**Background**

Molecular biology labs spin tubes for a few seconds to collect drops from caps and walls. Queuing at a shared large centrifuge for this wastes time, so each worker wants a small personal one. We need a fixed-speed mini centrifuge for the bench, with a lid over its rotor.

**Goals**

- Take eight 1.5 or 2 mL tubes (body 10.8 mm, rim 13 mm, 39 mm long), eight 0.5 mL tubes (8.1 mm hole), eight 0.2 mL tubes (6.2 mm hole), or two PCR strips of eight at 9 mm pitch.
- Give at least 1,000 × g at the tips of a full set of 2 mL tubes.
- Change between tubes and strips by hand, with 30 N or less.
- Free the lid with one hand and 10 N or less. Fully open, it stays up by itself.
- Cut the drive before the lid's front has risen 10 mm, and bring the rotor to rest within 4 s.

**Constraints**

- 30,000 a year.
- Closed, within 200 × 200 mm on the bench, including the cord's strain relief, and within 130 mm high; mass within 0.7 kg.
- Mains of 110 to 240 V through a two-pole EN 50075 plug. There is no earth.
- Used from 4 °C in a cold room, with condensation, up to 45 °C. Tubes get spilled over it, and it is wiped with 70% ethanol.
- With the case held, the open lid takes 25 N at its front edge. The lid's release takes a 50 N thumb.
- The maker assembles and tests lab equipment in house. It buys from machine shops, foundries, sheet-metal and press shops, plastics and rubber moulders, spring makers, electronics assemblers and catalogue suppliers.

# The design

**What the brief asks in numbers**

Field is 1.118 × 10⁻⁵ × radius in cm × rpm². With tube tips 47 mm from the axis, 1,000 × g needs 4,360 rpm and 5,000 rpm gives 1,310 × g. I aim for 5,000. A filled 2 mL tube of 2.8 g, with its mass near 32 mm, then pulls outward with 0.0028 × 0.032 × 524² = 25 N.

The machine will weigh about 0.5 kg, or 4.9 N. That is less than many hand forces, and it shapes the latch.

**Rotor and drive**

1. *Two rotors on one hub.* A single rotor with strips in a tier above the tubes would add some 20 mm to a closed height of 116 mm, and so pass 130. Separate tube and strip rotors keep the height.

2. *Tubes that lean and swing.* The eight 11.0 mm holes lean 38°. Tubes hang at 30° and swing to about 45° at speed, where a ring under the rotor bears them in cradles. Hanging tips come down to 62.6 mm above the bench. The deck is at 62.5, so I sink a dish to 59 under them, which leaves 3.6 mm.

3. *Motor straight under the rotor.* A belt from a motor at the side would lower the stack, but needs a second spindle with bearings and two pulleys. The direct stack already fits, so the belt loses. The motor is a brushed 12 V type, 28 × 38 mm, running free at 5,600 rpm and at 5,000 rpm under 3.6 N mm. By that slope it can carry 7.4 N mm before it falls to 4,360 rpm, so I leave out speed control.

4. *Soft mounts.* Loads are never quite equal, so the drive hangs on four rubber buffers. At an estimated 1.3 N/mm each across and 0.16 kg of drive, the sideways resonance is √(5,200/0.16)/2π = 29 Hz, or 1,700 rpm. Tilting resonances lie higher, by estimate under 3,500 rpm with tubes. Stops limit the travel to about 1 mm.

5. *A push-on rotor.* A nitrile bush, 0.25 mm tight on a 3.2 mm steel pin, grips the hub. Its bead clicks into a groove. A screw or nut would have to be turned while the hub is held still.

**Lid, latch and brake**

6. *Bolts, not a friction catch.* The spring that works the lid switch also pushes the lid up. A friction catch firm enough to resist it would take a pull near the machine's own 4.9 N, and the user would lift the machine. Two half-round bolts enter windows in the lid by 1.4 mm instead. They are one piece with the front button, which travels 3 mm. Its spring (0.55 wire, 8 coils, about 0.5 N/mm) gives 3.5 N at rest and 5 N pressed.

7. *One plunger senses and lifts.* The shutting lid wedges a 45° ramp inward, and the plunger's tail trips a microswitch. When the bolts let go, the plunger spring's 3 to 4 N lifts the lid clear of them. The lid needs about 1 N at its front.

8. *Brake on the same switch.* Coasting is too slow: with an inertia estimated at 35 kg mm², even a steady drag of 3.6 N mm would need 35 × 10⁻⁶ × 524 / 0.0036 = 5.1 s. The changeover contact therefore lays a resistor across the motor when the lid rises.

9. *Hinge.* One 3 mm pin carries the lid, and two O-rings squeezed from 1.5 to 1.2 mm brake it. Four ribs stop it at 92°. The 25 N load, 146 mm from the pin, puts 25 × 146 / 11.5 = 320 N on the ribs and the pin. Each lid knuckle, 13 mm long, bends the pin between the middles of its two lugs, 18.5 mm apart: 160 / 4 × (18.5 − 13 / 2) = 480 N mm, or 180 MPa.

**Mains and spills**

10. *All-plastic case.* With no earth, an accessible metal case would need its own second insulation. The case is flame-retardant ABS, and an isolated converter feeds the motor. The board, 42 × 92 mm, lies beside the motor with its parts downward.

11. *Spills.* A rubber cover closes the deck around the motor, and its raised lip lies under the hub's collar. A trough takes the lid's apron. Its front is sunk by 5 mm and drains through two slots in the outer rim, one on each side of the button. A moulded roof covers the board.

**How the pieces are made at 30,000 a year**

- *Housing, bottom plate, latch carrier, board shield:* injection moulded ABS V0. Walls are 2.2 mm on the larger pieces, with draft and screw bosses twice the screw's diameter.
- *Lid and release button:* injection moulded polycarbonate. The lid is clear, so that the user sees the rotor stop.
- *Plunger:* injection moulded acetal, which slides dry.
- *Rotors and the tube rotor's foot:* PA6 with 30% glass. The rotors are gated on the axis, so that they shrink evenly.
- *Adapters for small tubes:* injection moulded polypropylene.
- *Buffers (natural rubber), motor cover (EPDM), feet, pads and bushes (nitrile):* pressed rubber, whose small undercuts strip from the mould.
- *Motor plate:* 1.2 mm galvanised steel from a progressive die.
- *Hub:* turned from stainless 303, with bore and pin true to each other.
- *Bought:* motor, microswitch, snap-in rocker, cord set, hinge pin, O-rings, washers and screws. The two latch springs are coiled to order, and the board is a placed assembly.

**Order of assembly**

1. Button the motor cover into the housing.
2. Lay in plunger and release button, and put on their springs.
3. Screw the microswitch to the carrier. Slide the tilted carrier over both stems, lay it in front of the case's teeth and screw it down.
4. Screw the motor to its plate, press on the hub with the shaft's tail on an anvil, and slide in the buffers. Fix the unit under the deck with washers and screws.
5. Fit shield and board, then rocker and cord, and connect the wires.
6. Screw on the bottom plate; add feet and pads.
7. Put the O-rings on the lid and drive in the hinge pin.
8. Bond foot and bush into the tube rotor, push it on and test. Bond the second bush into the strip rotor.

**Check against the brief**

- *Tubes and strips:* met. Holes are 11.0 mm for the 10.8 mm body, 8.1 and 6.2 mm, and the strip pitch is 9.0 mm.
- *1,000 × g:* 1,310 × g worked at 5,000 rpm; air drag to be tested.
- *Rotor change within 30 N:* estimated peak 25 N; to be tested.
- *Release within 10 N:* springs give up to 5 N, and with rubbing about 6.5 N; to be tested.
- *Lid stays up:* met fully open, where it leans past vertical on its ribs. Lower down only the O-rings hold it, by a small margin; to be tested.
- *Drive cut within 10 mm:* met. From a lid pressed hard shut, the plunger moves 3.2 mm to the switch's latest reset point, and the 45° ramp makes that about 3.2 mm of lid. The plunger's own stop comes 0.9 mm later. If tolerances use that up, the rotor runs on under an open lid. I allow 0.2 mm in the housing, 0.15 in the plunger, 0.1 in the carrier and 0.1 for the switch on its screws, at worst 0.55 together, which a stop 0.5 mm past the reset point would not cover. For the 0.4 mm more, the ramp is drawn taller by as much, so that the shutting lid can't land on its top. That the mouldings keep these tolerances is to be tested.
- *Rest within 4 s:* estimated 2.7 s; to be tested.
- *Size:* met when closed, 158 wide, 177 deep over the strain relief and 116 high, against 200, 200 and 130. The open lid reaches some 50 mm further back than the strain relief and needs free space there.
- *Mass:* not shown. The 0.5 kg is a design figure; pieces, cord and both rotors must be added up against 0.7 kg before release, and a machine weighed.
- *Mains:* plug met; converter and insulation to be tested over 110 to 240 V.
- *4 to 45 °C, condensation, spills, ethanol:* to be tested, above all the polycarbonate round the hinge, and the plunger's opening, which leads from the trough into the case. To keep spills from the mains parts, the trough's floor lies 5.5 mm below that opening at the front, where a level floor would leave only 0.5 mm. It drains there through the outer rim alone, to the sides of the button, whose gap leads inside too.
- *25 N on the lid:* to be tested. The pin at 180 MPa and the stop ribs at about 4 MPa hold, as annealed 304 yields near 205 MPa and ABS near 40. But the bending of the lid's back wall between knuckles and ribs, and the pull on the housing's lugs round the pin, must be worked out before release.
- *50 N on the release:* not fully shown. The carrier's upright leaf sees about 23 MPa, even without its side ribs, and the two case teeth behind it 25 / (1.9 × 0.7) = 19 MPa. The thumb presses 7.5 mm below the button's stem, which bends the 2 mm yoke, about 42 mm wide there, with 375 N mm, or 13 MPa. These lie under the yield of ABS, and of polycarbonate at about 60 MPa. Still to be worked out is a thumb at the button's end, which also bends its 4.3 mm stem sideways; if that fails, the stem must be thicker.
- *30,000 a year:* moulds, die and automatic lathe suit it. One shift of 1,800 hours leaves 3.6 minutes a machine, so assembly and test need several benches, still to be planned.

Trade-offs, and what they leave open:

- Nothing locks the lid until the rotor rests. A user can open it at full speed and must wait out the brake. Cut-off and brake are then the only guard, so each machine must be opened at full speed with eight full tubes and timed before it is packed. The lid must also be checked against IEC 61010-2-020 for laboratory centrifuges, and needs a lock if that asks for one.
- Pressing the button takes more than rubber feet can hold under 4.9 N of weight, so the user steadies the case with the same hand. Whether one hand manages both is to be tried; if not, the button needs a weaker spring. Pulling off a rotor takes up to 25 N, so the other hand must hold the case down.
- Speed varies with the load, by estimate from 5,200 rpm with eight tubes to 5,500 with few.
- The strip rotor's resonance is estimated at 4,100 rpm, nearer to running speed. Each start passes through it, so unequal strips must be run, and the buffers made softer if they strike their stops.

design.py (build123d, millimetres) builds the pieces and their assembly, and ends with product, the parts list, where each made piece names the folder of its shop programs. Its other words: bodies: what moves as one, the first standing still; joins: how the copies of a body hold; joints: a tree, each at 0 in the pose drawn; after: joints that move first; holds_by: the pair that keeps a setting, or hand, or load; loose: taken away before the rest moves; stops: copies that meet at the end of a range; followers: pushed along until they touch; springs: their two ends; cables: drawn only; order: each copy with the way it comes from, and how far; show: about six seconds of the product at work; comes_out: pulls right out; along: threaded on before the wire is fixed; beside: lies by the product; tube: a soft hose that may be pinched shut; prop: only held or worked on; pushed: stays until it is moved on; yearly: how many are made in a year; spec: the ratings, loads, sizes and flows of such a product; turn: leaves its place by turning; harnesses: wires and cables with their ends, holds and runs, cut to length. Part 1 of 2:

FILE: design.py
"""Palm mini centrifuge for 8 x 1.5/2 mL tubes or two PCR strips, with its lid raised."""
from functools import cache
from math import cos, radians, sin, tan

from build123d import *


WALL, RIB, DRAFT = 2.2, 1.2, 0.6
PLAY = 0.25  # a side, where mouldings slide
ROTOR_GATE, LID_GATE, GATE_MARK, DRILL_POINT = 2.5, 3, 0.5, 118  # a drill that much wider takes the gate's stub off

# Housing: a barrel with scooped sides, an arched ledge and a raised deck
HEM = 6  # lower edge above the bench
BARREL = ((82.1, 4), (79.7, 29), (73.7, 57))  # radius, height
SCOOP_R, SCOOP_X, SCOOP_LEAN = 104, 25, 3.3
REAR_Y, REAR_LEAN = 77, 2
TAIL, TAIL_LEAN = ((63, 50), (27, 89)), 6  # facets between barrel and rear wall
ARCH_R, ARCH_Y, ARCH_Z = 265, -5, 53.3
DECK_FOOT, DECK_KNEE = (71.6, 21.8), (70.7, 50.5)
DECK_Z, DECK_R, DECK_REAR = 62.5, 62, 62.3
DISH_Z, DISH_R, COVER_HOLE_R = 59, 42.5, 25
APRON_EDGE = ((-68, 34.5), (-56, 44.7), (-30, 54.5))  # y, z
APRON_R, APRON_Y, TROUGH_GAP, TROUGH_PLAY = 71.6, -3, 2, 0.8
SUMP_X, SUMP_Z, DRAIN_X, DRAIN = 26, 27.5, 22.5, (5, 3)  # the trough's front lies below the plunger's opening, and drains beside the button
BOSS_D, PILOT_D, CLEAR_D = 5.8, 2.35, 3.3  # for 2.9 thread-forming screws
CASE_SCREWS, CASE_SEAT_Z, CASE_BOSS_Z = [(x, y) for x in (-45.5, 45.5) for y in (-53.5, 53.5)], 10, 26
BADGE, BADGE_Z, BADGE_DEPTH = (22, 6.5), 47.5, 0.2  # field for the model's label
ROCKER_X, CORD_X, INLET_Z = 17, -18, 15
ROCKER_CUT, CORD_CUT = (19.2, 12.9), (7.2, 7.2)  # the first takes a 21 x 15 snap-in rocker
CLIP_Y, CLIP_Z, CLIP_SLOT = 52.5, 10.8, 4.5  # the mains wires are pushed into a forked rib, just over the bottom plate
CORD_L, CORD_D, COIL_AT, COIL_R, COIL_TURNS = 1500, 5.4, (160, 195), 38, 5

# Lid and hinge
DOME_R, DOME_Z, FLARE_R, FLARE_FROM = 71.7, 44.5, 100, 28
HINGE_Y, HINGE_Z, PIN_D, KNUCKLE_R, LID_BACK = 70.5, 46.2, 3, 3.2, 3.7
KNUCKLE_X, LUG_X, LUG_CORE_X, BACK_WALL = (13, 26), 32, 9.5, 3.3
PIN_L, PIN_BORE, KNURL_D, KNURL_L = 63, 3.05, 3.15, 4.5
RING_BORE, RING_CORD, RING_GAP, RING_SEAT = 4, 1.5, 1.2, (4.3, 0.9)  # an O-ring on a spigot of each knuckle rubs on the middle lug and brakes the lid
STOP_RIBS, STOP_REACH = (-10.5, -3.5, 3.5, 10.5), 11.5
LID_OPEN, LID_STOP = 59, 90 + REAR_LEAN

# Latch and lid switch
BOLT_X, BOLT_Z, BOLT_R, BOLT_TIP_R, BOLT_RAMP = 19.5, 36.7, 4.5, 74.1, 25
BOLT_LEAD, BOLT_WEDGE, SILL_Z = 0.35, 10, BOLT_Z - 0.1
BUTTON_W, BUTTON_H, BUTTON_Z, BUTTON_R, BUTTON_TRAVEL = 31, 6.4, 19, 83.3, 3
NOSE, NOSE_CREST, NOSE_Z, NOSE_RAMP_Y, NOSE_TRAVEL = 5.4, 0.4, 36, -72.3, 4.5  # the crest makes the ramp taller than the nose is wide
STEM_Z, STEM_D, STEM_SEAT_Y, NOSE_SEAT_Y, TAIL_D, TAIL_END_Y = 26.5, 3, -65, -67, 3.4, -45.7
YOKE_Z, CARRIER_Y, CARRIER_Z, CARRIER_SCREWS = 14, -50, 39.2, [(-18.2, -41), (18.2, -41)]
CARRIER_END_Y, CARRIER_TOOTH = -30, 0.7
SWITCH, SWITCH_AT = (20, 9.6, 6.4), (-5, -36.2)  # subminiature microswitch
SWITCH_SCREWS = [(SWITCH_AT[0] + x, SWITCH_AT[1] + 2) for x in (-4.75, 4.75)]
LEVER_AT, LEVER_L, LEVER_ANGLE, LEVER_TRAVEL = (SWITCH_AT[0] - 8.5, -41.8), 15.5, 12, 17
BUTTON_SPRING = dict(wire=0.55, outer=6.4, active_coils=8, free_length=22, fitted_length=CARRIER_Y - STEM_SEAT_Y)
NOSE_SPRING = dict(wire=0.45, outer=4.8, active_coils=12, free_length=25, fitted_length=CARRIER_Y - NOSE_SEAT_Y)

# Toggle of the bought power switch, measured from the rocker's pivot
ROCKER_TILT, ROCKER_STEM, ROCKER_STEM_Z, ROCKER_SEAT_Z = 12, 4, -6.8, 2  # rocker and blade tilt alike, against each other
ROCKER_SPRING = dict(wire=0.4, outer=2.6, active_coils=9, free_length=8, fitted_length=6)
ROCKER_NOSE_R, ROCKER_LIFT, ROCKER_STOP_Z, ROCKER_FLOOR_Z = 0.8, 0.6, -3, -10
BLADE, BLADE_Z, BLADE_LUG, BLADE_PLAY, CONTACT_X = (10, 4, 0.5), -8.6, 3.2, 0.02, 4.5

# Bottom plate
PLATE_Z, STUD_TIP, STUD_RING, POCKET = 5.8, 0.7, 70, 0.5
STUD_ANGLES, SIDE_STUD_ANGLES, REAR_STUD = (10, 20, 30, 50, 60), (-15, -7.5, 0, 7.5, 15), (36.5, 63.5)
FEET, FOOT_D, FOOT_STEM = [(0, -STUD_RING), (-57.5, 44), (57.5, 44)], 10, 4
REAR_PAD_Y, REAR_PAD_RUN, REAR_PAD_W = 66, 32, 13.5
SIDE_PAD_R, SIDE_PAD_ARC, SIDE_PAD_W, SIDE_PAD_ANGLES = 56.5, 24, 11.5, (-31, -149)

# Drive
MOTOR_D, MOTOR_L, MOTOR_Z, MOTOR_BOSS, MOTOR_SCREW_X, SHAFT_D, LOCK_WASHER = 28, 38, 61, 10, 8, 3.175, 0.4
SHEET, BRIDGE_W, BRIDGE_X, WING_X, WING_W = 1.2, 20, 15.3, (21, 38), 44
BUFFERS = [(x, y) for x in (-31, 31) for y in (-13, 13)]
BUFFER_D, BUFFER_NECK, BUFFER_SLOT, BUFFER_BORE, POST_D = 15, 12.4, 10.5, 8.4, 6
BUFFER_CUP, BUFFER_SKIRT, WASHER_D = (9.6, 11.2), (13.4, 17), 18  # inside and outside
BUFFER_TOP, BUFFER_FOOT, BUFFER_FLOOR, BUFFER_TRAVEL = 2.3, -7.2, -5.3, 1  # from the middle of the sheet
WING_Z = DISH_Z - WALL - BUFFER_TRAVEL - BUFFER_TOP - SHEET / 2
POST_Z = WING_Z + SHEET / 2 + BUFFER_FOOT
SEAT_Z, HUB_L, HUB_D, HUB_BORE, HUB_BORE_L, HUB_LEAD = 76, 11.5, 5.5, 3.15, 6, 0.3
COLLAR_D, COLLAR_H, SPIGOT_D, SPIGOT_L, GROOVE_D, GROOVE_Z, GROOVE_W = 13, 1.5, 3.2, 12, 2.4, 8, (1.1, 2.5)  # the groove's width at floor and mouth
BOOT_HOLE, BOOT_TOP = 11, 72.8
BOARD, BOARD_AT, BOARD_Z, BOARD_CORNER = (42, 92, 1.6), (-44.5, 1), 37.5, 14
BOARD_SCREWS = [(x, side * y) for x, y in ((-28.5, 27), (-52.5, 33)) for side in (-1, 1)]
SHIELD_Z, SHIELD_WALL = BOARD_Z + 3.7, 1.2

# Rotors, measured up from the hub's collar
PLACES, PLACE_R, PLACE_ANGLE, PLACE_D = 8, 19.6, 38, 11  # tube 1.5 and 2 hole
LEAD_IN, SWING_ANGLE = 0.5, 45
ROTOR_WALL, ROTOR_R, ROTOR_LIP, ROTOR_TOP, BOWL_R, BOWL_Z = 2, 42.6, 9.6, 23.8, 25.6, 13
BOWL_WALL, LAND_DEPTH = ROTOR_WALL + LEAD_IN, LEAD_IN + ROTOR_WALL / 2  # a full wall guides the tube under its lead-in
STOCK_R, STOCK_TOP, BUSH_D, BUSH_L = 7, 16.5, 8.4, 13
BUSH_GRIP, BEAD_D, BUSH_PROUD = 0.25, 2.1, 0.3
TUBE_ANGLE, TUBE_D, TUBE_RIM, TUBE_L, ROTOR_TURN = 30, 10.8, 13, 39, 3  # tubes hang at this angle, and swing out at speed
STRIP_PITCH, STRIP_HOLE, STRIP_HOLE_X = 9, 6.2, 6.7  # PCR strips, pitch 9
STRIP_L, STRIP_FLOOR, STRIP_Z, STRIP_WING, STRIP_ANGLE = 73, 21, 8.5, 12, 48
ADAPTER_TOP, LONG_ADAPTER, SHORT_ADAPTER = 3.2, (8.1, 20), (6.2, 12)  # bore, length: tube 0.5 hole, 0.2 mL tube

UP = (Align.CENTER, Align.CENTER, Align.MIN)
DOWN = (Align.CENTER, Align.CENTER, Align.MAX)
FLIP = Rot(180, 0, 0)
REAR = Plane((0, REAR_Y, HEM), x_dir=(-1, 0, 0), z_dir=(0, cos(radians(REAR_LEAN)), sin(radians(REAR_LEAN))))
ROCKER_AT, CORD_AT = (REAR.location * Pos(-x, INLET_Z - HEM) for x in (ROCKER_X, CORD_X))
ROCKER_OFF, BLADE_OFF = ROCKER_AT * Rot(0, ROCKER_TILT, 0), ROCKER_AT * Pos(0, 0, BLADE_Z) * Rot(0, -ROCKER_TILT, 0)
ROCKER_PLUNGER_Z = ROCKER_SEAT_Z - ROCKER_SPRING["fitted_length"]
ROCKER_SEAT_AT, ROCKER_SPRING_AT = (ROCKER_OFF * Pos(0, 0, z) for z in (ROCKER_SEAT_Z, ROCKER_PLUNGER_Z))
HINGE = Pos(0, HINGE_Y, HINGE_Z)
LID_GATE_AT = HINGE * Pos(0, -LID_BACK, 0) * Rot(-90, 0, 0)
LID_EDGE = Pos(0, 0, 0.2) * Rot(0.15, 0, 0)  # the lid lands at its front, and stays 0.4 off the ledge at the hinge
PLACE = Pos(PLACE_R, 0, ROTOR_TOP - (BOWL_R - PLACE_R) * tan(radians(PLACE_ANGLE))) * Rot(0, -PLACE_ANGLE, 0)
STRIP_WING_AT = Pos(STRIP_FLOOR / 2, 0, STRIP_Z) * Rot(0, -STRIP_ANGLE, 0)


def outline(*corners):
    """A polygon; a third number rounds that corner."""
    with BuildSketch() as s:
        Polygon(*[c[:2] for c in corners], align=None)
        for x, y, radius in (c for c in corners if len(c) == 3):
            fillet(s.vertices().sort_by_distance((x, y, 0))[0], radius)
    return s.sketch


def spun(*corners):
    """An outline of (radius, height), revolved about Z."""
    with BuildPart() as p:
        with BuildSketch(Plane.XZ):
            add(outline(*corners))
        revolve(axis=Axis.Z)
    return p.part


def both(corners):
    """The right half of an outline, completed by its mirror image."""
    return [*corners, *[(-x, *rest) for x, *rest in reversed(corners)]]


def gate_mark(gate):
    """The dimple that is left of a direct gate, under the origin."""
    r = (gate + GATE_MARK) / 2
    return spun((0, 1), (r, 1), (r, 0), (0, -r / tan(radians(DRILL_POINT / 2))))


def deck_r(z):
    """Radius of the deck's upright wall."""
    (r0, z0), (r1, z1) = DECK_FOOT, DECK_KNEE
    return r0 + (r1 - r0) * (z - z0) / (z1 - z0)


@cache
def skirt(inset):
    """The housing's flanks, inset from the outside."""
    low, high = BARREL[0][1], BARREL[2][1]
    with BuildPart() as p:
        with BuildSketch(Plane.XZ):
            with BuildLine():
                flank = ThreePointArc(*[(r - inset, z) for r, z in BARREL])
                Polyline(flank @ 1, (0, high), (0, low), flank @ 0)
            make_face()
        revolve(axis=Axis.Z)
        with BuildSketch(Plane.XY.offset(low)):
            add(outline(*both(TAIL)))
            offset(amount=-inset, kind=Kind.INTERSECTION)
        extrude(amount=high - low, taper=TAIL_LEAN)
        split(bisect_by=REAR.offset(-inset), keep=Keep.BOTTOM)
        for turn in (0, 180):
            with Locations(Rot(0, 0, turn) * Pos(SCOOP_X, 0, HEM - 5)):
                radius = SCOOP_R - inset + 5 * tan(radians(SCOOP_LEAN))
                Cone(radius, radius - 60 * tan(radians(SCOOP_LEAN)), 60, align=UP, mode=Mode.INTERSECT)
    return p.part


@cache
def under_arch(drop):
    """All that lies under the ledge, lowered by drop."""
    with BuildPart() as p:
        with BuildSketch(Plane.YZ):
            with BuildLine():
                arc = CenterArc((ARCH_Y, ARCH_Z - ARCH_R), ARCH_R - drop, 62, 56)
                Polyline(arc @ 1, ((arc @ 1).X, -30), ((arc @ 0).X, -30), arc @ 0)
            make_face()
        extrude(amount=120, both=True)
    return p.part


@cache
def over_apron(drop):
    """All that lies over the lower edge of the lid's apron, lowered by drop."""
    with BuildPart() as p:
        with BuildSketch(Plane.YZ):
            with BuildLine():
                arc = ThreePointArc(*[(y + drop / 3, z - drop) for y, z in APRON_EDGE])
                Polyline(arc @ 1, ((arc @ 1).X, 70), (-90, 70), (-90, (arc @ 0).Y), arc @ 0)
            make_face()
        extrude(amount=90, both=True)
    return p.part


@cache
def over_trough(inset):
    """All that lies over the trough's floor with its sunken front, lowered by inset."""
    with BuildPart() as p:
        add(over_apron(TROUGH_GAP + inset))
        with BuildSketch(Plane.XY.offset(SUMP_Z - inset)), Locations((0, -75)):
            Rectangle(2 * (SUMP_X + inset), 28)
        extrude(amount=8, taper=-DRAFT)
    return p.part


@cache
def deck(inset):
    """The raised deck with its dish and flat back."""
    with BuildPart() as p:
        with BuildSketch(Plane.XZ):
            add(outline((-10, DECK_FOOT[1]), DECK_FOOT, (*DECK_KNEE, 18), (DECK_R, DECK_Z, 14), (DISH_R + 4.5, DECK_Z, 3), (DISH_R, DISH_Z, 1), (-10, DISH_Z)))
            offset(amount=-inset)
            split(bisect_by=Plane.YZ)
        revolve(axis=Axis.Z)
        split(bisect_by=REAR.offset(DECK_REAR - REAR_Y + 1.4 - inset), keep=Keep.BOTTOM)
    return p.part


@cache
def room(inset):
    """The hollow of the housing."""
    with BuildPart() as p:
        add(skirt(inset))
        add(under_arch(inset), mode=Mode.INTERSECT)
        add(over_trough(inset), mode=Mode.SUBTRACT)
        add(deck(inset))
    return p.part


def bolt_section(grow):
    with BuildSketch() as s:
        with Locations((-BOLT_X, BOLT_Z), (BOLT_X, BOLT_Z)):
            Circle(BOLT_R + grow)
        split(bisect_by=Plane.XZ.offset(grow - BOLT_Z), keep=Keep.BOTTOM)
    return s.sketch


def button_section(grow):
    with BuildSketch() as s:
        with BuildLine():
            x, top, low = BUTTON_W / 2 + grow, BUTTON_Z + BUTTON_H / 2 + grow, BUTTON_Z - BUTTON_H / 2 - grow
            smile = ThreePointArc((-x, low + 1), (0, low), (x, low + 1))
            Polyline(smile @ 1, (x, top), (-x, top), smile @ 0)
        make_face()
        fillet(s.vertices(), 1.5 + grow)
    return s.sketch


@cache
def front_windows():
    """Openings for the bolts, the plunger and the button; the upper three pass through rim and deck. The trough's drains pass through the rim alone."""
    with BuildPart() as p:
        with BuildSketch(Plane.XZ.offset(62)):
            add(bolt_section(PLAY - 0.1))
            add(button_section(PLAY - 0.2))
            with Locations((0, NOSE_Z + NOSE_CREST / 2)):
                Rectangle(NOSE + 0.3, NOSE + NOSE_CREST + 0.3)
        extrude(amount=45, taper=-DRAFT)
        with BuildSketch(Plane.XZ.offset(69.8)), Locations((-DRAIN_X, SUMP_Z + 1.3), (DRAIN_X, SUMP_Z + 1.3)):
            Rectangle(*DRAIN)
        extrude(amount=20, taper=-DRAFT)
    return p.part


@cache
def rear_notches():
    with BuildPart() as p:
        for at, (wide, high) in ((ROCKER_AT, ROCKER_CUT), (CORD_AT, CORD_CUT)):
            with BuildSketch(Plane(at)):
                add(outline(*both([(wide / 2 + 0.2, -12), (wide / 2, high / 2)])))
            extrude(amount=WALL + 1, both=True)
    return p.part


def lug_bore(side):
    r = PIN_BORE / 2
    return HINGE * Rot(0, 90 * side, 0) * spun((0, LUG_CORE_X), (r, LUG_CORE_X), (r, LUG_X - 0.3), (r + 0.3, LUG_X), (r + 0.3, 110), (0, 110))


@cache
def make_housing():
    bosses = [(CASE_SCREWS, CASE_BOSS_Z, 41), (CARRIER_SCREWS, CARRIER_Z + WALL, 57), (BOARD_SCREWS, SHIELD_Z, 55.5)]  # places, end, hole's floor
    with BuildPart() as trough:
        with BuildSketch(Plane.XY.offset(SUMP_Z - 1)), Locations((0, APRON_Y)):
            Circle(APRON_R + TROUGH_PLAY)
        extrude(amount=30, taper=-DRAFT)
        add(over_trough(0), mode=Mode.INTERSECT)
    with BuildPart() as inside:
        for places, z, _ in bosses:
            with BuildSketch(Plane.XY.offset(z)), Locations(*places):
                Circle(BOSS_D / 2)
            extrude(amount=DECK_Z - z, taper=-DRAFT)
        with BuildSketch(Plane.XY.offset(CASE_BOSS_Z + 2)):  # ribs tie the long bosses to the wall
            for x, y in CASE_SCREWS:
                with Locations((x * 1.1, y * 1.1)):
                    Rectangle(12, 1, rotation=Vector(1, 0).get_signed_angle(Vector(x, -y)))
        extrude(amount=40, taper=-DRAFT)
        for low, y, long in ((0, -38.5, 19), (CARRIER_TOOTH, CARRIER_END_Y + 1, 2)):  # ribs, whose teeth place the carrier against its springs and take the push on the button
            with BuildSketch(Plane.XY.offset(CARRIER_Z + WALL - low)), Locations(*[(x, y) for x, _ in CARRIER_SCREWS]):
                Rectangle(RIB + low, long)
            extrude(amount=DECK_Z - CARRIER_Z, taper=-DRAFT)
        with BuildSketch(Plane.XY.offset(CLIP_Z)), Locations((CORD_X, CLIP_Y)):
            Rectangle(CLIP_SLOT + 4, 1)
            with GridLocations(CLIP_SLOT + 4, 0, 2, 1):
                Rectangle(0.8, 4)
        extrude(amount=DECK_Z, taper=-DRAFT)
        with BuildSketch(Plane.XZ.offset(-CLIP_Y)), Locations((CORD_X, INLET_Z)):
            add(outline(*both([(CLIP_SLOT / 2 + 0.2, CLIP_Z - INLET_Z), (CLIP_SLOT / 2, CLIP_SLOT / 2, 2)])))
        extrude(amount=2, both=True, mode=Mode.SUBTRACT)
        with BuildSketch(Plane.XY.offset(POST_Z)), Locations(*BUFFERS):
            Circle(POST_D / 2)
        extrude(amount=DISH_Z - POST_Z, taper=-DRAFT)
        add(room(WALL / 2), mode=Mode.INTERSECT)
    with BuildPart() as badge:
        with BuildSketch(Plane.XZ.offset(60)), Locations((0, BADGE_Z)):
            RectangleRounded(*BADGE, 2.5)
        extrude(amount=15)
        add(deck(BADGE_DEPTH), mode=Mode.SUBTRACT)
    with BuildPart() as lugs:
        with BuildSketch(Plane.YZ), Locations((HINGE_Y, HINGE_Z)):
            add(outline((-KNUCKLE_R - 0.1, -6.5), (4.9, -6.5), (4.6, KNUCKLE_R, 1), (0, KNUCKLE_R), (0, 0), (-KNUCKLE_R, 0)))
            Circle(KNUCKLE_R)
        extrude(amount=LUG_X, both=True)
        start, end = KNUCKLE_X[0] - RING_GAP, KNUCKLE_X[1] + PLAY
        with Locations(*[HINGE * Pos(side * (start + end) / 2, 0) for side in (-1, 1)]):
            Box(end - start, 20, 20, mode=Mode.SUBTRACT)
        with BuildSketch(*[Plane.YZ.offset(x) for x in STOP_RIBS]), Locations((HINGE_Y, HINGE_Z)):  # the open lid lies on their tips
            add(outline((4, -15), (5, -15), (STOP_REACH + 0.2, LID_BACK - 7, 4), (STOP_REACH - 0.1, LID_BACK), (STOP_REACH - 3.5, LID_BACK), (3.5, KNUCKLE_R - 0.1)))
        extrude(amount=WALL / 2, both=True)
    with BuildPart() as p:
        add(skirt(0))
        add(under_arch(0), mode=Mode.INTERSECT)
        split(bisect_by=Plane.XY.offset(HEM))
        fillet(p.faces().sort_by(Axis.Z)[0].edges(), 1)
        fillet(p.faces().sort_by(Axis.Z)[-1].edges(), 0.7)
        add(trough.part, mode=Mode.SUBTRACT)
        add(deck(0) - badge.part)
        add(lugs.part)
        add(room(WALL), mode=Mode.SUBTRACT)
        add(inside.part)
        for places, z, floor in (*bosses, (BUFFERS, POST_Z, DISH_Z - WALL)):
            with Locations(*[(x, y, z) for x, y in places]):
                Cone(PILOT_D / 2, PILOT_D / 2 - (floor - z) * tan(radians(DRAFT)), floor - z, align=UP, mode=Mode.SUBTRACT)
        with Locations((0, 0, DISH_Z)):
            Cylinder(COVER_HOLE_R, 10, mode=Mode.SUBTRACT)
        with BuildSketch(Plane.YZ), Locations((HINGE_Y, HINGE_Z)):  # the middle lug is cored out from inside
            add(outline(*both([(2, -8), (1.75, 1.8, 1.6)])))
        extrude(amount=LUG_CORE_X, both=True, mode=Mode.SUBTRACT)
        add([front_windows(), rear_notches(), lug_bore(1), lug_bore(-1)], mode=Mode.SUBTRACT)
    return p.part


@cache
def dome(inset):
    """A sphere that flares toward the rim, with a flat back at the hinge."""
    lean = Vector(cos(radians(FLARE_FROM)), sin(radians(FLARE_FROM)))
    with BuildPart() as p:
        with BuildSketch(Plane.XZ):
            with BuildLine():
                cap = CenterArc((0, DOME_Z), DOME_R - inset, FLARE_FROM, 90 - FLARE_FROM)
                flare = CenterArc(Vector(0, DOME_Z) - lean * (FLARE_R - DOME_R), FLARE_R - inset, 1, FLARE_FROM - 1)
                Polyline(cap @ 1, (0, (flare @ 0).Y), flare @ 0)
            make_face()
        revolve(axis=Axis.Z)
        split(bisect_by=lid_back(inset * BACK_WALL / WALL), keep=Keep.BOTTOM)
    return p.part


def lid_back(inset):
    return Plane(HINGE.position, REAR.x_dir, REAR.z_dir).offset(-LID_BACK - inset)


@cache
def lid_windows():
    with BuildPart() as p:
        with BuildSketch(Plane.XZ.offset(66)), Locations((0, SILL_Z - BOLT_Z + 0.4)):  # 0.4 of play at the sides
            add(bolt_section(0.4))
        extrude(amount=40)
    return p.part


@cache
def lid_ramps():
    """The bars under the windows are chamfered inside, at the bolts' angle and right up to the sill, so that the lid can't hang short of the click."""
    sill_r, slope = 72.7, tan(radians(BOLT_RAMP))
    with BuildPart() as p:
        with Locations((-BOLT_X, -70, SILL_Z), (BOLT_X, -70, SILL_Z)):
            Box(2 * BOLT_R + 0.6, 14, 4, align=DOWN)
        add(spun((0, SILL_Z), (sill_r, SILL_Z), (sill_r + 5 * slope, SILL_Z - 5), (0, SILL_Z - 5)), mode=Mode.INTERSECT)
    return p.part


def knuckle_bore(side):
    r, start = PIN_D / 2 + 0.06, KNUCKLE_X[0] - RING_SEAT[1]
    return HINGE * Rot(0, 90 * side, 0) * spun((0, start), (r, start), (r + 90 * tan(radians(DRAFT)), start + 90), (0, start + 90))


@cache
def make_lid():
    """Built shut, in the housing's coordinates."""
    with BuildPart() as brim:
        add(skirt(0.3))
        add(under_arch(-2), mode=Mode.INTERSECT)
        split(bisect_by=lid_back(0), keep=Keep.BOTTOM)
    with BuildPart() as apron:
        with BuildSketch(Plane.XY.offset(APRON_EDGE[0][1] - 1)), Locations((0, APRON_Y)):
            Circle(APRON_R)
        extrude(amount=25, taper=-DRAFT)
        add(over_apron(0), mode=Mode.INTERSECT)
        add(under_arch(-1), mode=Mode.INTERSECT)
    with BuildPart() as p:
        add([dome(0), brim.part])
        add(LID_EDGE * under_arch(-0.05), mode=Mode.SUBTRACT)
        add(apron.part)
        for x in (KNUCKLE_X[0], -KNUCKLE_X[1]):
            with BuildSketch(Plane.YZ.offset(x)), Locations((HINGE_Y, HINGE_Z)):
                add(outline((0, -2.5), (0, KNUCKLE_R), (-LID_BACK - 1, KNUCKLE_R + 1), (-LID_BACK - 1, -2.2)))
                Circle(KNUCKLE_R)
            extrude(amount=KNUCKLE_X[1] - KNUCKLE_X[0])
        with Locations(HINGE * Rot(0, 90, 0), HINGE * Rot(0, -90, 0)), Locations((0, 0, KNUCKLE_X[0])):
            Cylinder(RING_SEAT[0] / 2, RING_SEAT[1], align=DOWN)
        add([dome(WALL), lid_windows(), lid_ramps(), knuckle_bore(1), knuckle_bore(-1), LID_GATE_AT * gate_mark(LID_GATE)], mode=Mode.SUBTRACT)
    return p.part


def pad_section(curved, inset):
    """Plan of a ribbed pad; the curved one lies about the product's axis."""
    with BuildSketch() as s:
        if curved:
            with BuildLine(mode=Mode.PRIVATE):
                path = CenterArc((0, 0), SIDE_PAD_R, -SIDE_PAD_ARC / 2, SIDE_PAD_ARC)
            SlotArc(path, SIDE_PAD_W - 2 * inset)
        else:
            SlotCenterToCenter(REAR_PAD_RUN, REAR_PAD_W - 2 * inset)
    return s.sketch


@cache
def make_bottom_plate():
    top, seat = PLATE_Z + WALL, CASE_SEAT_Z
    half = [(STUD_RING * sin(radians(a)), -STUD_RING * cos(radians(a))) for a in STUD_ANGLES] + [REAR_STUD]
    half += [((SCOOP_R - 12) * cos(radians(a)) - SCOOP_X, (SCOOP_R - 12) * sin(radians(a))) for a in SIDE_STUD_ANGLES]
    with BuildPart() as tongues:  # they close the notches under switch and cord
        for at, (wide, high) in ((ROCKER_AT, ROCKER_CUT), (CORD_AT, CORD_CUT)):
            with BuildSketch(Plane(at).offset(-0.1)):
                add(outline(*both([(wide / 2 - 0.05, -12), (wide / 2 - 0.15, -high / 2)])))
            extrude(amount=-WALL + 0.1)
            with Locations((at.position.X, REAR_Y - WALL, PLATE_Z)):
                Box(wide - 1, 3, WALL, align=UP)
        split(bisect_by=Plane.XY.offset(PLATE_Z))
    with BuildPart() as p:
        add(skirt(WALL + PLAY))
        split(bisect_by=Plane.XY.offset(PLATE_Z))
        split(bisect_by=Plane.XY.offset(top), keep=Keep.BOTTOM)
        add(tongues.part)
        with BuildSketch(Plane.XY.offset(top)):  # stiffening ribs
            Circle(24 + RIB)
            Circle(24, mode=Mode.SUBTRACT)
            with PolarLocations(42, 8, 22.5):
                Rectangle(35, RIB)
        extrude(amount=2.5)
        with Locations(*both(half)):
            add(spun((0, STUD_TIP), (1.7, STUD_TIP, 2.5), (3.9, PLATE_Z), (0, PLATE_Z)))
            add(spun((0, 3), (0.9, 3), (2.4, top), (0, top)), mode=Mode.SUBTRACT)
        with Locations(*CASE_SCREWS):
            add(spun((0, top), (6, top), (5.7, seat + 2, 1), (3.6, seat + 2), (3.3, CASE_BOSS_Z), (0, CASE_BOSS_Z)))
            add(spun((0, PLATE_Z), (4.3, PLATE_Z), (4, seat), (CLEAR_D / 2, seat), (CLEAR_D / 2 + 0.15, CASE_BOSS_Z), (0, CASE_BOSS_Z)), mode=Mode.SUBTRACT)
        with BuildSketch(Plane.XY.offset(PLATE_Z)):  # centre field, label field, seats for the pads
            Circle(22)
            with Locations((0, 39)):
                RectangleRounded(52, 26.5, 3)
            with Locations((0, REAR_PAD_Y)):
                add(pad_section(False, -0.2))
            for angle in SIDE_PAD_ANGLES:
                add(pad_section(True, -0.2), rotation=angle)
        extrude(amount=POCKET, mode=Mode.SUBTRACT)
        with Locations(*FEET):
            Cylinder(FOOT_STEM / 2, top, align=UP, mode=Mode.SUBTRACT)
    return p.part


def make_foot():
    top, stem = PLATE_Z + WALL, FOOT_STEM / 2
    with BuildPart() as p:
        add(spun((0, 0.4), (FOOT_D / 2 - 1.2, 0), (FOOT_D / 2 - 0.3, 0, 0.5), (FOOT_D / 2, PLATE_Z), (stem, PLATE_Z), (stem, top), (stem + 0.5, top), (stem - 0.6, top + 2.2), (0, top + 2.2)))
    return p.part


def make_pad(curved):
    with BuildPart() as p:
        with BuildSketch():
            add(pad_section(curved, 0))
        extrude(amount=PLATE_Z + POCKET)
        with BuildSketch():
            add(pad_section(curved, 2))
            add(pad_section(curved, (SIDE_PAD_W if curved else REAR_PAD_W) / 2 - 1.6), mode=Mode.SUBTRACT)
        extrude(amount=2.5, mode=Mode.SUBTRACT)
    return p.part


def make_side_pad():
    return make_pad(True)


def make_rear_pad():
    return make_pad(False)


def deck_cone(inset):
    return spun((0, -10), (deck_r(-10) - inset, -10), (deck_r(70) - inset, 70), (0, 70))


@cache
def make_release_button():
    """Button and both bolts on one curved yoke, which the spring holds against the deck's inside."""
    with BuildPart() as yoke:
        with BuildSketch(Plane.XZ.offset(55)):
            add(outline(*both([(17.5, YOKE_Z, 2), (26, 33, 5), (26, 43, 2), (6.5, 43, 2), (6.5, 31.5, 1)])))
        extrude(amount=20)
        add(deck_cone(WALL), mode=Mode.INTERSECT)
    with BuildPart() as bolts:
        with BuildSketch(Plane.XZ.offset(60)):
            add(bolt_section(0.05))
        extrude(amount=16, taper=DRAFT)
        tip, wedge = BOLT_Z + BOLT_LEAD, BOLT_TIP_R - 1 / tan(radians(BOLT_WEDGE))  # the sloping underside finds the window and takes up its play
        add(spun((0, tip - 1), (wedge, tip - 1), (BOLT_TIP_R, tip), (BOLT_TIP_R - 5 * tan(radians(BOLT_RAMP)), tip + 5), (0, tip + 5)), mode=Mode.INTERSECT)
    with BuildPart() as button:
        with BuildSketch(Plane.XZ.offset(62)):
            add(button_section(0.15))
        extrude(amount=25, taper=DRAFT)
        Cylinder(BUTTON_R, 30, align=UP, mode=Mode.INTERSECT)
        fillet(button.faces().sort_by(Axis.Y)[0].edges(), 0.8)
    with BuildPart() as hollows:
        with BuildSketch(Plane.XZ.offset(60)):
            with Locations((-8.5, BUTTON_Z + 0.2), (8.5, BUTTON_Z + 0.2)):
                RectangleRounded(11, 3.2, 0.8)
            with Locations((0, BUTTON_Z)):
                Circle(1.6)
        extrude(amount=25, taper=DRAFT)
        Cylinder(BUTTON_R - 1.8, 30, align=UP, mode=Mode.INTERSECT)
    with BuildPart() as p:
        add([yoke.part, bolts.part, button.part])
        add([deck_cone(WALL + 2), hollows.part], mode=Mode.SUBTRACT)
        with Locations(*[Pos(x, -60, BOLT_Z + BOLT_R / 2) * Rot(90, 0, 0) for x in (-BOLT_X, BOLT_X)]):
            Cylinder(1, 8.5, align=UP, mode=Mode.SUBTRACT)
        with Locations(Pos(0, 0, STEM_Z) * Rot(-90, 0, 0)):  # spring seat, stop shoulder and guide stem
            stop, end = CARRIER_Y - BUTTON_TRAVEL, STEM_SEAT_Y + BUTTON_SPRING["free_length"]
            add(spun((0, -68), (3.5, -68), (3.4, STEM_SEAT_Y), (2.3, STEM_SEAT_Y), (2.15, stop), (STEM_D / 2, stop), (STEM_D / 2 - 0.1, end, 1), (0, end)))
    return p.part


def make_plunger():
    """The lid's edge rides its 45 degree ramp; when the bolts let go, the ramp lifts the lid by 3.8.
    Its tail stands 11.5 from the switch's holes when free, 8 when the lid is latched, and 7.4 under the hand."""
    half, crest, ears = NOSE / 2, NOSE / 2 + NOSE_CREST, -(deck_r(NOSE_Z + NOSE / 2) - WALL - 0.15)
    toe = NOSE_RAMP_Y + 0.6 - half - crest
    with BuildPart() as p:
        with BuildSketch(Plane.YZ):
            add(outline((NOSE_SEAT_Y, -half), (NOSE_SEAT_Y, crest), (NOSE_RAMP_Y, crest), (toe, 0.6 - half), (toe, -half)))
        extrude(amount=half, both=True)
        with Locations((0, (ears + NOSE_SEAT_Y) / 2)):
            Box(NOSE + 3.6, NOSE_SEAT_Y - ears, NOSE)
        with Locations((0, NOSE_RAMP_Y + 1, -half)):
            Box(NOSE - 2.8, 3, half - 0.1, align=UP, mode=Mode.SUBTRACT)
        with Locations(Rot(-90, 0, 0)):
            add(spun((0, NOSE_SEAT_Y), (TAIL_D / 2, NOSE_SEAT_Y), (TAIL_D / 2, TAIL_END_Y, 1.4), (0, TAIL_END_Y)))
    return p.part


@cache
def carrier_bores():
    with BuildPart() as p:
        with BuildSketch(Plane.XZ.offset(-CARRIER_Y - WALL - 1)):
            for z, d in ((STEM_Z, STEM_D), (NOSE_Z, TAIL_D)):
                with Locations((0, z)):
                    Circle(d / 2 + 0.15)
        extrude(amount=30)
    return p.part


def make_latch_carrier():
    """Guides button and plunger, seats their springs and carries the lid switch."""
    top, low = CARRIER_Z + WALL, STEM_Z - 5
    with BuildPart() as p:
        with BuildSketch(Plane.XY.offset(CARRIER_Z)):
            add(outline(*both([(15, CARRIER_Y - 5, 1), (21.5, -48, 3), (21.5, CARRIER_END_Y, 1.5)])))
        extrude(amount=WALL)
        with BuildSketch(Plane.XY.offset(CARRIER_Z)), Locations((0, CARRIER_Y + WALL / 2 + 0.05)):
            Rectangle(27, WALL + 0.3)
            with Locations((-13.1, -0.8), (13.1, -0.8)):
                Rectangle(1.6, 9.5)
        extrude(amount=low - CARRIER_Z, taper=DRAFT)
        with BuildSketch(Plane.XY.offset(top)), Locations(*SWITCH_SCREWS):
            Circle(2.4)
        extrude(amount=5, taper=1)
        with Locations(*[(x, y, top + 5) for x, y in SWITCH_SCREWS]):
            Hole(0.85, 5 + WALL)
        with Locations(*[(x, y, top) for x, y in CARRIER_SCREWS]):
            Hole(CLEAR_D / 2, WALL)
        add(carrier_bores(), mode=Mode.SUBTRACT)
    return p.part


def make_spring(wire, outer, fitted_length, **_):
    """A coil at its fitted length, drawn as a sleeve."""
    with BuildPart() as p:
        with BuildSketch():
            Circle(outer / 2)
            Circle(outer / 2 - wire, mode=Mode.SUBTRACT)
        extrude(amount=fitted_length)
    return p.part


def make_button_spring():
    return make_spring(**BUTTON_SPRING)


def make_plunger_spring():
    return make_spring(**NOSE_SPRING)


def make_motor_cover():
    """A rubber boot that buttons into the deck. Drawn free: its flange is squeezed by 0.4 and seals the dish.
    A raised lip under the hub's collar keeps spills out, and clears the hub over the buffers' whole travel. Groove and lips are."""
    neck, seal, under, hole = COVER_HOLE_R + 0.2, DISH_Z - 0.4, DISH_Z - WALL, BOOT_HOLE / 2
    with BuildPart() as p:
        add(spun((hole, BOOT_TOP), (hole + 0.8, BOOT_TOP), (hole + 1.5, BOOT_TOP - 0.6), (19.6, 71.2, 2.5), (25.4, 61.6, 1), (28, 61.3, 0.6), (28, seal), (neck, seal), (neck, under), (neck + 0.8, under),
                 (neck - 0.7, under - 1.8), (neck - 2, under - 1.8), (neck - 2.2, 61.5), (18.3, 69.3, 1), (hole, BOOT_TOP - 2.4)))
    return p.part


def make_motor_plate():
    """A bridge that lifts the motor into its cover."""
    top, leg = MOTOR_Z + SHEET, BRIDGE_X + SHEET
    with BuildPart() as plan:
        with BuildSketch():
            right = [(WING_X[0], -BRIDGE_W / 2, 2), (WING_X[0], -WING_W / 2, 3), (WING_X[1], -WING_W / 2, 2)]
            add(outline(*both(right + [(x, -y, r) for x, y, r in reversed(right)])))
            Circle(MOTOR_BOSS / 2 + 0.05, mode=Mode.SUBTRACT)
            with Locations((-MOTOR_SCREW_X, 0), (MOTOR_SCREW_X, 0)):
                Circle(1.4, mode=Mode.SUBTRACT)
            with Locations(*BUFFERS):
                Circle(BUFFER_NECK / 2, mode=Mode.SUBTRACT)
            with Locations(*[(x * 1.2, y) for x, y in BUFFERS]):
                Rectangle(12, BUFFER_SLOT, mode=Mode.SUBTRACT)
        extrude(amount=top + 1)
    with BuildPart() as p:
        with BuildSketch(Plane.XZ):
            upper = both([(WING_X[1], WING_Z + SHEET), (leg, WING_Z + SHEET, SHEET), (leg, top, 2 * SHEET)])
            lower = both([(WING_X[1], WING_Z), (BRIDGE_X, WING_Z, 2 * SHEET), (BRIDGE_X, MOTOR_Z, SHEET)])
            add(outline(*upper, *reversed(lower)))
        extrude(amount=WING_W / 2, both=True)
        add(plan.part, mode=Mode.INTERSECT)
    return p.part


def make_buffer():
    """A thin cup of 40 Shore A, 2.2 N/mm along and 1.3 across.
    After 1 mm its thick skirt lands on the washer, its top on the deck, or its neck on the post."""
    grip, bore, neck, rim, lip, under, root = POST_D / 2 - 0.2, BUFFER_BORE / 2, BUFFER_NECK / 2, BUFFER_D / 2, SHEET / 2, BUFFER_FOOT + BUFFER_TRAVEL, -2.2
    cup_in, cup, skirt_in, skirt = (d / 2 for d in (*BUFFER_CUP, *BUFFER_SKIRT))
    with BuildPart() as p:
        add(spun((grip, BUFFER_FOOT), (grip + 1, BUFFER_FOOT), (grip + 1, under), (cup, under, 0.6), (cup, root), (skirt_in, root), (skirt_in + 0.2, under), (skirt, under), (skirt, -lip), (neck, -lip),
                 (neck, lip), (rim, lip), (rim, BUFFER_TOP, 0.6), (bore, BUFFER_TOP), (bore, root + 1), (cup_in, root), (cup_in, BUFFER_FLOOR, 0.3), (grip, BUFFER_FLOOR)))
    return p.part


def pin_profile():
    """Radius and height of the hub's pin, from its tip to the collar."""
    pin, groove, (floor, mouth) = SPIGOT_D / 2, GROOVE_D / 2, (w / 2 for w in GROOVE_W)
    return [(pin - 0.6, SPIGOT_L), (pin, SPIGOT_L - 1.2), (pin, GROOVE_Z + mouth), (groove, GROOVE_Z + floor), (groove, GROOVE_Z - floor), (pin, GROOVE_Z - mouth)]


def make_drive_hub():
    """Its origin is the collar's top, where the rotor sits. It is pressed on until the shaft's chamfer meets the end of the reamed bore. Shank."""
    bore, depth = HUB_BORE / 2, HUB_BORE_L - HUB_L
    with BuildPart() as p:
        add(spun((0, -HUB_L), (HUB_D / 2 - 0.3, -HUB_L), (HUB_D / 2, 0.3 - HUB_L), (HUB_D / 2, -COLLAR_H, 0.4), (COLLAR_D / 2 - 0.3, -COLLAR_H), (COLLAR_D / 2, 0.3 - COLLAR_H),
                 (COLLAR_D / 2, -0.5), (COLLAR_D / 2 - 0.5, 0), (SPIGOT_D / 2, 0, 0.2), *reversed(pin_profile()), (0, SPIGOT_L)))
        add(spun((0, -HUB_L), (bore + HUB_LEAD, -HUB_L), (bore, HUB_LEAD - HUB_L), (bore, depth), (1.5, depth), (1.5, depth + 0.5), (0, depth + 1.05)), mode=Mode.SUBTRACT)
    return p.part


def stock():
    """The central boss of both rotors."""
    return spun((0, BUSH_PROUD), (STOCK_R - 0.12, BUSH_PROUD), (STOCK_R, BOWL_Z - ROTOR_WALL), (STOCK_R - 0.2, STOCK_TOP, 1), (0, STOCK_TOP)) - Pos(0, 0, STOCK_TOP) * gate_mark(ROTOR_GATE)


def bush_seat():
    """The bush goes in up to the shoulder; the pocket above it takes the air that the pin pushes in."""
    return spun((0, 0), (BUSH_D / 2, 0), (BUSH_D / 2 - 0.14, BUSH_L), (BUSH_D / 2 - 1.1, BUSH_L), (BUSH_D / 2 - 1.2, STOCK_TOP - ROTOR_WALL), (0, STOCK_TOP - ROTOR_WALL))


def tube_hole(d, flare=45):
    """Through a rotor's wall, whose top is the origin."""
    return spun((0, 1), (d / 2 + (LEAD_IN + 1) * tan(radians(flare)), 1), (d / 2, -LEAD_IN), (d / 2, -ROTOR_WALL - 1), (0, -ROTOR_WALL - 1))


@cache
def make_tube_rotor():
    slope, wall = tan(radians(PLACE_ANGLE)), ROTOR_WALL
    floor_r, inset, ring_z = BOWL_R - (ROTOR_TOP - BOWL_Z) / slope, BOWL_WALL / sin(radians(PLACE_ANGLE)) - wall / slope, 13.2
    with BuildPart() as ribs:
        with BuildSketch(Plane.XY.offset(ring_z + 1)), PolarLocations(24.5, PLACES, 180 / PLACES):
            Rectangle(16.5, RIB)
        extrude(amount=10, taper=-DRAFT)
        add(spun((floor_r + 1.5, BOWL_Z), (35, BOWL_Z), (35, 16), (29.5, 20), (28, ROTOR_TOP - 1), (BOWL_R + 0.5, ROTOR_TOP - 1)), mode=Mode.INTERSECT)
    with BuildPart() as p:
        add(stock())
        add(spun((5, BOWL_Z), (floor_r, BOWL_Z, 2), (BOWL_R, ROTOR_TOP, 1.5), (30.1, ROTOR_TOP, 2.2), (30.4, 21), (ROTOR_R, 11.4, 1), (ROTOR_R, ROTOR_LIP, 0.6), (41.3, ROTOR_LIP),
                 (33.8, 15.6), (33.7, ring_z), (32, ring_z), (31.9, 17.2),  # the ring bears the tubes at speed
                 (28.4, 20), (28.2, ROTOR_TOP - wall), (BOWL_R + inset, ROTOR_TOP - wall), (floor_r + inset, BOWL_Z - wall), (5, BOWL_Z - wall)))
        add(ribs.part)
        add(bush_seat(), mode=Mode.SUBTRACT)
        with Locations(*[Rot(0, 0, 360 / PLACES * k) * PLACE for k in range(PLACES)]):
            add(tube_hole(PLACE_D), mode=Mode.SUBTRACT)
            with Locations(Pos(0, 0, -LAND_DEPTH) * Rot(0, PLACE_ANGLE - SWING_ANGLE, 0) * Pos(0, 0, -11.5)):  # a cradle in the ring for each tube
                Cylinder(TUBE_D / 2, 8, mode=Mode.SUBTRACT)
    return p.part


def make_rotor_foot():
    """The flared foot under the tube rotor, bonded on its boss."""
    top = BOWL_Z - ROTOR_WALL
    with BuildPart() as p:
        add(spun((STOCK_R - 0.07, 0.5), (STOCK_R + 0.05, top), (9.5, top), (9.7, 2.4, 0.5), (13.3, 2.4, 2), (20.5, -0.7), (20.5, -1.8), (18.3, -1.8), (12.9, 0.5)))
    return p.part

@cache
def make_strip_rotor():
    with BuildPart() as wing:
        with BuildSketch():
            add(outline((0, -STRIP_L / 2), (STRIP_WING, -STRIP_L / 2, 4), (STRIP_WING, STRIP_L / 2, 4), (0, STRIP_L / 2)))
        extrude(amount=ROTOR_WALL)
        with Locations((STRIP_HOLE_X, 0, ROTOR_WALL)), GridLocations(0, STRIP_PITCH, 1, 8):
            add(tube_hole(STRIP_HOLE, STRIP_ANGLE + 7), mode=Mode.SUBTRACT)
    with BuildPart() as p:
        with Locations((0, 0, STRIP_Z)):
            Box(STRIP_FLOOR, STRIP_L, ROTOR_WALL, align=UP)
        with Locations(STRIP_WING_AT, Rot(0, 0, 180) * STRIP_WING_AT):
            add(wing.part)
        add(stock())
        add(bush_seat(), mode=Mode.SUBTRACT)
    return p.part


def make_rotor_bush():
    """50 Shore A, bonded into its rotor, and drawn free: its grip on the hub's pin carries 31 N mm."""
    bore, bead, relief = (SPIGOT_D - BUSH_GRIP) / 2, BEAD_D / 2, SPIGOT_D / 2 + 0.15
    with BuildPart() as p:
        add(spun((bore + 0.6, 0), (BUSH_D / 2 - 0.05, 0), (BUSH_D / 2 - 0.19, BUSH_L, 0.3), (relief, BUSH_L), (relief, GROOVE_Z + 1.4), (bead, GROOVE_Z + 0.5, 0.4), (bead, GROOVE_Z - 0.3, 0.4), (bore, GROOVE_Z - 0.9), (bore, 1)))
    return p.part


def make_adapter(bore, length):
    """Hangs in a rotor's hole by its collar, whose underside is the origin."""
    r, top = TUBE_D / 2, ADAPTER_TOP
    with BuildPart() as p:
        add(spun((bore / 2, 0.6), (bore / 2 + length / 110, top - length), (r - 0.2, top - length), (r, 0), (TUBE_RIM / 2 + 0.2, 0), (TUBE_RIM / 2 + 0.1, 1.8, 0.6), (r, 1.8), (r - 0.1, top), (bore / 2 + 0.4, top), (bore / 2, top - 0.5)))
    return p.part


def make_long_adapter():
    return make_adapter(*LONG_ADAPTER)


def make_short_adapter():
    return make_adapter(*SHORT_ADAPTER)


def on_board(x, y):
    """A place in the product, in the board's coordinates: it hangs with its parts downward."""
    return BOARD_AT[0] - x, y - BOARD_AT[1]


def board_section(grow):
    with BuildSketch() as s:
        Rectangle(BOARD[0] + 2 * grow, BOARD[1] + 2 * grow)
        chamfer(s.vertices().group_by(Axis.X)[-1], BOARD_CORNER + 0.6 * grow)
    return s.sketch


def make_board():
    """Mains converter, stall protection and brake."""
    with BuildPart() as p:
        with BuildSketch():
            add(board_section(0))
            with Locations(*[on_board(*at) for at in BOARD_SCREWS]):
                Circle(1.6, mode=Mode.SUBTRACT)
        extrude(amount=BOARD[2])
    return p.part


def make_board_shield():
    """A roof over the board's solder side, which leads drips past its edges; in the board's coordinates."""
    top, screws = BOARD_Z - SHIELD_Z, [on_board(*at) for at in BOARD_SCREWS]
    with BuildPart() as p:
        with BuildSketch(Plane.XY.offset(BOARD[2] + 1)):
            add(board_section(0.4 + SHIELD_WALL))
        extrude(amount=top - BOARD[2] - 1, taper=1)
        with BuildSketch(Plane.XY.offset(BOARD[2] + 1)):
            add(board_section(0.4))
        extrude(amount=top + SHIELD_WALL - BOARD[2] - 1, taper=1, mode=Mode.SUBTRACT)
        with BuildSketch(), Locations(*screws):
            Circle(BOSS_D / 2)
        extrude(amount=top + SHIELD_WALL, taper=-1)
        with Locations(*screws):
            Hole(CLEAR_D / 2, -top)
    return p.part


# Bought parts

def make_motor():
    with BuildPart() as p:
        add(spun((0, -MOTOR_L - 3), (4, -MOTOR_L - 3), (4, -MOTOR_L), (MOTOR_D / 2, -MOTOR_L), (MOTOR_D / 2, 0, 1.5), (MOTOR_BOSS / 2, 0), (MOTOR_BOSS / 2, 2.6), (0, 2.6)))
        with Locations((0, 0, 2.6)):
            Hole(SHAFT_D / 2 + 0.02)
        with Locations((-MOTOR_SCREW_X, 0), (MOTOR_SCREW_X, 0)):
            Hole(1.25, 4.5)
        with Locations((0, -10, -MOTOR_L), (0, 10, -MOTOR_L)):
            Box(2.8, 0.5, 4, align=DOWN)
    return p.part


def make_motor_shaft():
    """Its tail stands out of the rear bearing, and rests on the anvil while the hub is pressed on."""
    tail, tip = -MOTOR_L - 4, SEAT_Z - MOTOR_Z - HUB_L + HUB_BORE_L + 0.2
    with BuildPart() as p:
        with BuildSketch(Plane.XY.offset(tail)):
            Circle(SHAFT_D / 2)
        extrude(amount=tip - tail)
        chamfer(p.edges().filter_by(GeomType.CIRCLE), 0.3)
    return p.part


def make_lid_switch():
    with BuildPart() as p:
        with Locations(SWITCH_AT):
            Box(*SWITCH)
            with Locations((0, SWITCH[1] / 2 + 2)), GridLocations(8, 0, 3, 1):
                Box(0.5, 4, 3)
        with Locations(LEVER_AT):
            Box(2, 2, SWITCH[2])
            Box(3, 2.4, 4.2, mode=Mode.SUBTRACT)
            Cylinder(0.4, SWITCH[2])
        with Locations(*SWITCH_SCREWS):
            Hole(1.2)
    return p.part


def make_switch_lever():
    with BuildPart() as p:
        with BuildSketch():
            Circle(0.75)
            Rectangle(LEVER_L, 0.4, align=(Align.MIN, Align.MAX))
            Circle(0.45, mode=Mode.SUBTRACT)
        extrude(amount=2, both=True)
    return p.part


def make_power_switch():
    """One terminal leads to the knife edge and one to the fixed contact; they are drawn in one with the case."""
    with BuildPart() as p:
        Box(19, 12.7, 11, align=DOWN)
        Box(21, 15, 2, align=UP)
        chamfer(p.edges().group_by(Axis.Z)[-1], 0.6)
        with BuildSketch(Plane.XZ):  # snap wings
            add(outline(*both([(10.2, -WALL), (9.4, -7)])))
        extrude(amount=3, both=True)
        with Locations((-3.5, 0, -11), (3.5, 0, -11)):
            Box(0.8, 4.8, 6, align=DOWN)
        with Locations((0, 0, 2)):
            for wide, z in ((16.6, ROCKER_STOP_Z), (BLADE[0] + 2, ROCKER_FLOOR_Z)):  # the rocker lands on the ledges beside the blade's well
                Box(wide, 10.2, 2 - z, align=DOWN, mode=Mode.SUBTRACT)
        Cylinder(0.8, 12, rotation=(90, 0, 0))
        Box(2, ROCKER_STEM + 2, 2, mode=Mode.SUBTRACT)  # the spring passes between two pivot stubs
        with BuildSketch(Plane.XZ):  # knife edge, fixed contact and the rest of the open blade
            add(outline((0.8, ROCKER_FLOOR_Z), (0, BLADE_Z), (-0.8, ROCKER_FLOOR_Z)))
            near, far, slope = CONTACT_X - 0.8, CONTACT_X + 0.8, tan(radians(ROCKER_TILT))
            add(outline((near, ROCKER_FLOOR_Z), (far, ROCKER_FLOOR_Z), (far, BLADE_Z - far * slope), (near, BLADE_Z - near * slope)))
            mirror(about=Plane.YZ)
        extrude(amount=BLADE[1] / 2, both=True)
        with Locations((0, 0, ROCKER_FLOOR_Z)), GridLocations(0, BLADE[1], 1, 2):  # posts keep the blade on the edge
            Box(0.8, 1, BLADE_Z + BLADE[2] - ROCKER_FLOOR_Z, align=UP)
    return p.part


def make_rocker():
    with BuildPart() as p:
        with BuildSketch(Plane.XZ):
            add(outline((7.3, -1.5), (6.9, 3.8, 0.5), (0, 3), (-6.9, 3.8, 0.5), (-7.3, -1.5)))
            Circle(0.85, mode=Mode.SUBTRACT)
        extrude(amount=4.9, both=True)
        with Locations((0, 0, ROCKER_STEM_Z)):  # the stem holds spring and plunger
            Box(ROCKER_STEM, ROCKER_STEM, ROCKER_SEAT_Z - ROCKER_STEM_Z, align=UP)
            Cylinder(ROCKER_SPRING["outer"] / 2 + 0.05, ROCKER_SEAT_Z - ROCKER_STEM_Z, align=UP, mode=Mode.SUBTRACT)
    return p.part


def make_rocker_spring():
    return make_spring(**ROCKER_SPRING)


def make_rocker_plunger():
    """Its nose climbs the tilted blade, tips it over the knife edge and runs down the other side: the click. In the rocker's coordinates."""
    r, tilt = ROCKER_SPRING["outer"] / 2, radians(ROCKER_TILT)
    nose = (BLADE_Z * cos(tilt) + BLADE[2] + ROCKER_NOSE_R) / cos(2 * tilt)
    with BuildPart() as p:
        add(spun((0, nose), (ROCKER_NOSE_R, nose), (r, ROCKER_STEM_Z), (r, ROCKER_PLUNGER_Z), (0, ROCKER_PLUNGER_Z)))
        with Locations((0, 0, nose)):
            Sphere(ROCKER_NOSE_R, arc_size2=0, align=DOWN)
    return p.part


def make_contact_blade():
    """A see-saw on the knife edge. The rocker's stem forces it over by its lugs if the contact sticks."""
    lug_x = BLADE_PLAY - (BLADE_OFF.inverse() * ROCKER_OFF * Pos(-ROCKER_STEM / 2, 0, ROCKER_STEM_Z)).position.X
    with BuildPart() as p:
        Box(*BLADE, align=UP)
        with GridLocations(2 * lug_x + BLADE[2], 0, 2, 1):
            Box(BLADE[2], BLADE[1] / 2, BLADE_LUG, align=UP)
        with GridLocations(0, BLADE[1], 1, 2):
            Box(1.2, 1.2, BLADE[2], align=UP, mode=Mode.SUBTRACT)
    return p.part


def make_cord_relief():
    """The ribbed sleeve that is moulded on the cord, drawn straight."""
    with BuildPart() as p:
        with Locations((0, 0, -WALL - 2)):
            Box(10, 10, 2, align=UP)
            Box(CORD_CUT[0], CORD_CUT[1], WALL + 2, align=UP)
        Cone(3.8, 3.3, 16, align=UP)
        for k in range(5):
            with BuildSketch(Plane.XY.offset(3.6 * k)):
                RectangleRounded(10.5 - 0.7 * k, 10.5 - 0.7 * k, 1.5)
            extrude(amount=2.2)
        Hole(CORD_D / 2)
    return p.part


def make_mains_plug():
    """Two-pole plug to EN 50075: pins 4 x 19 at 18.6, drawn parallel."""
    with BuildPart() as p:
        with BuildSketch():
            add(outline(*both([(17.5, 0, 1), (17.5, -19, 4), (6, -36, 3), (5, -46, 1)])))
        extrude(amount=14)
        chamfer(p.edges().group_by(Axis.Z)[0] + p.edges().group_by(Axis.Z)[-1], 0.8)
        with Locations(*[Pos(x, 0, 7) * Rot(-90, 0, 0) for x in (-9.3, 9.3)]):
            add(spun((0, 0), (2, 0), (2, 19, 1.5), (0, 19)))
    return p.part


def make_screw(d, length, head, high, point):
    with BuildPart() as p:
        add(spun((0, -length), (d / 2 - point / 2, -length), (d / 2, point - length), (d / 2, 0), (head / 2, 0), (head / 2, high, high / 2), (0, high)))
        with BuildSketch(Plane.XY.offset(high)):
            Rectangle(head / 2, d / 4)
            Rectangle(d / 4, head / 2)
        extrude(amount=-high * 0.6, mode=Mode.SUBTRACT)
    return p.part
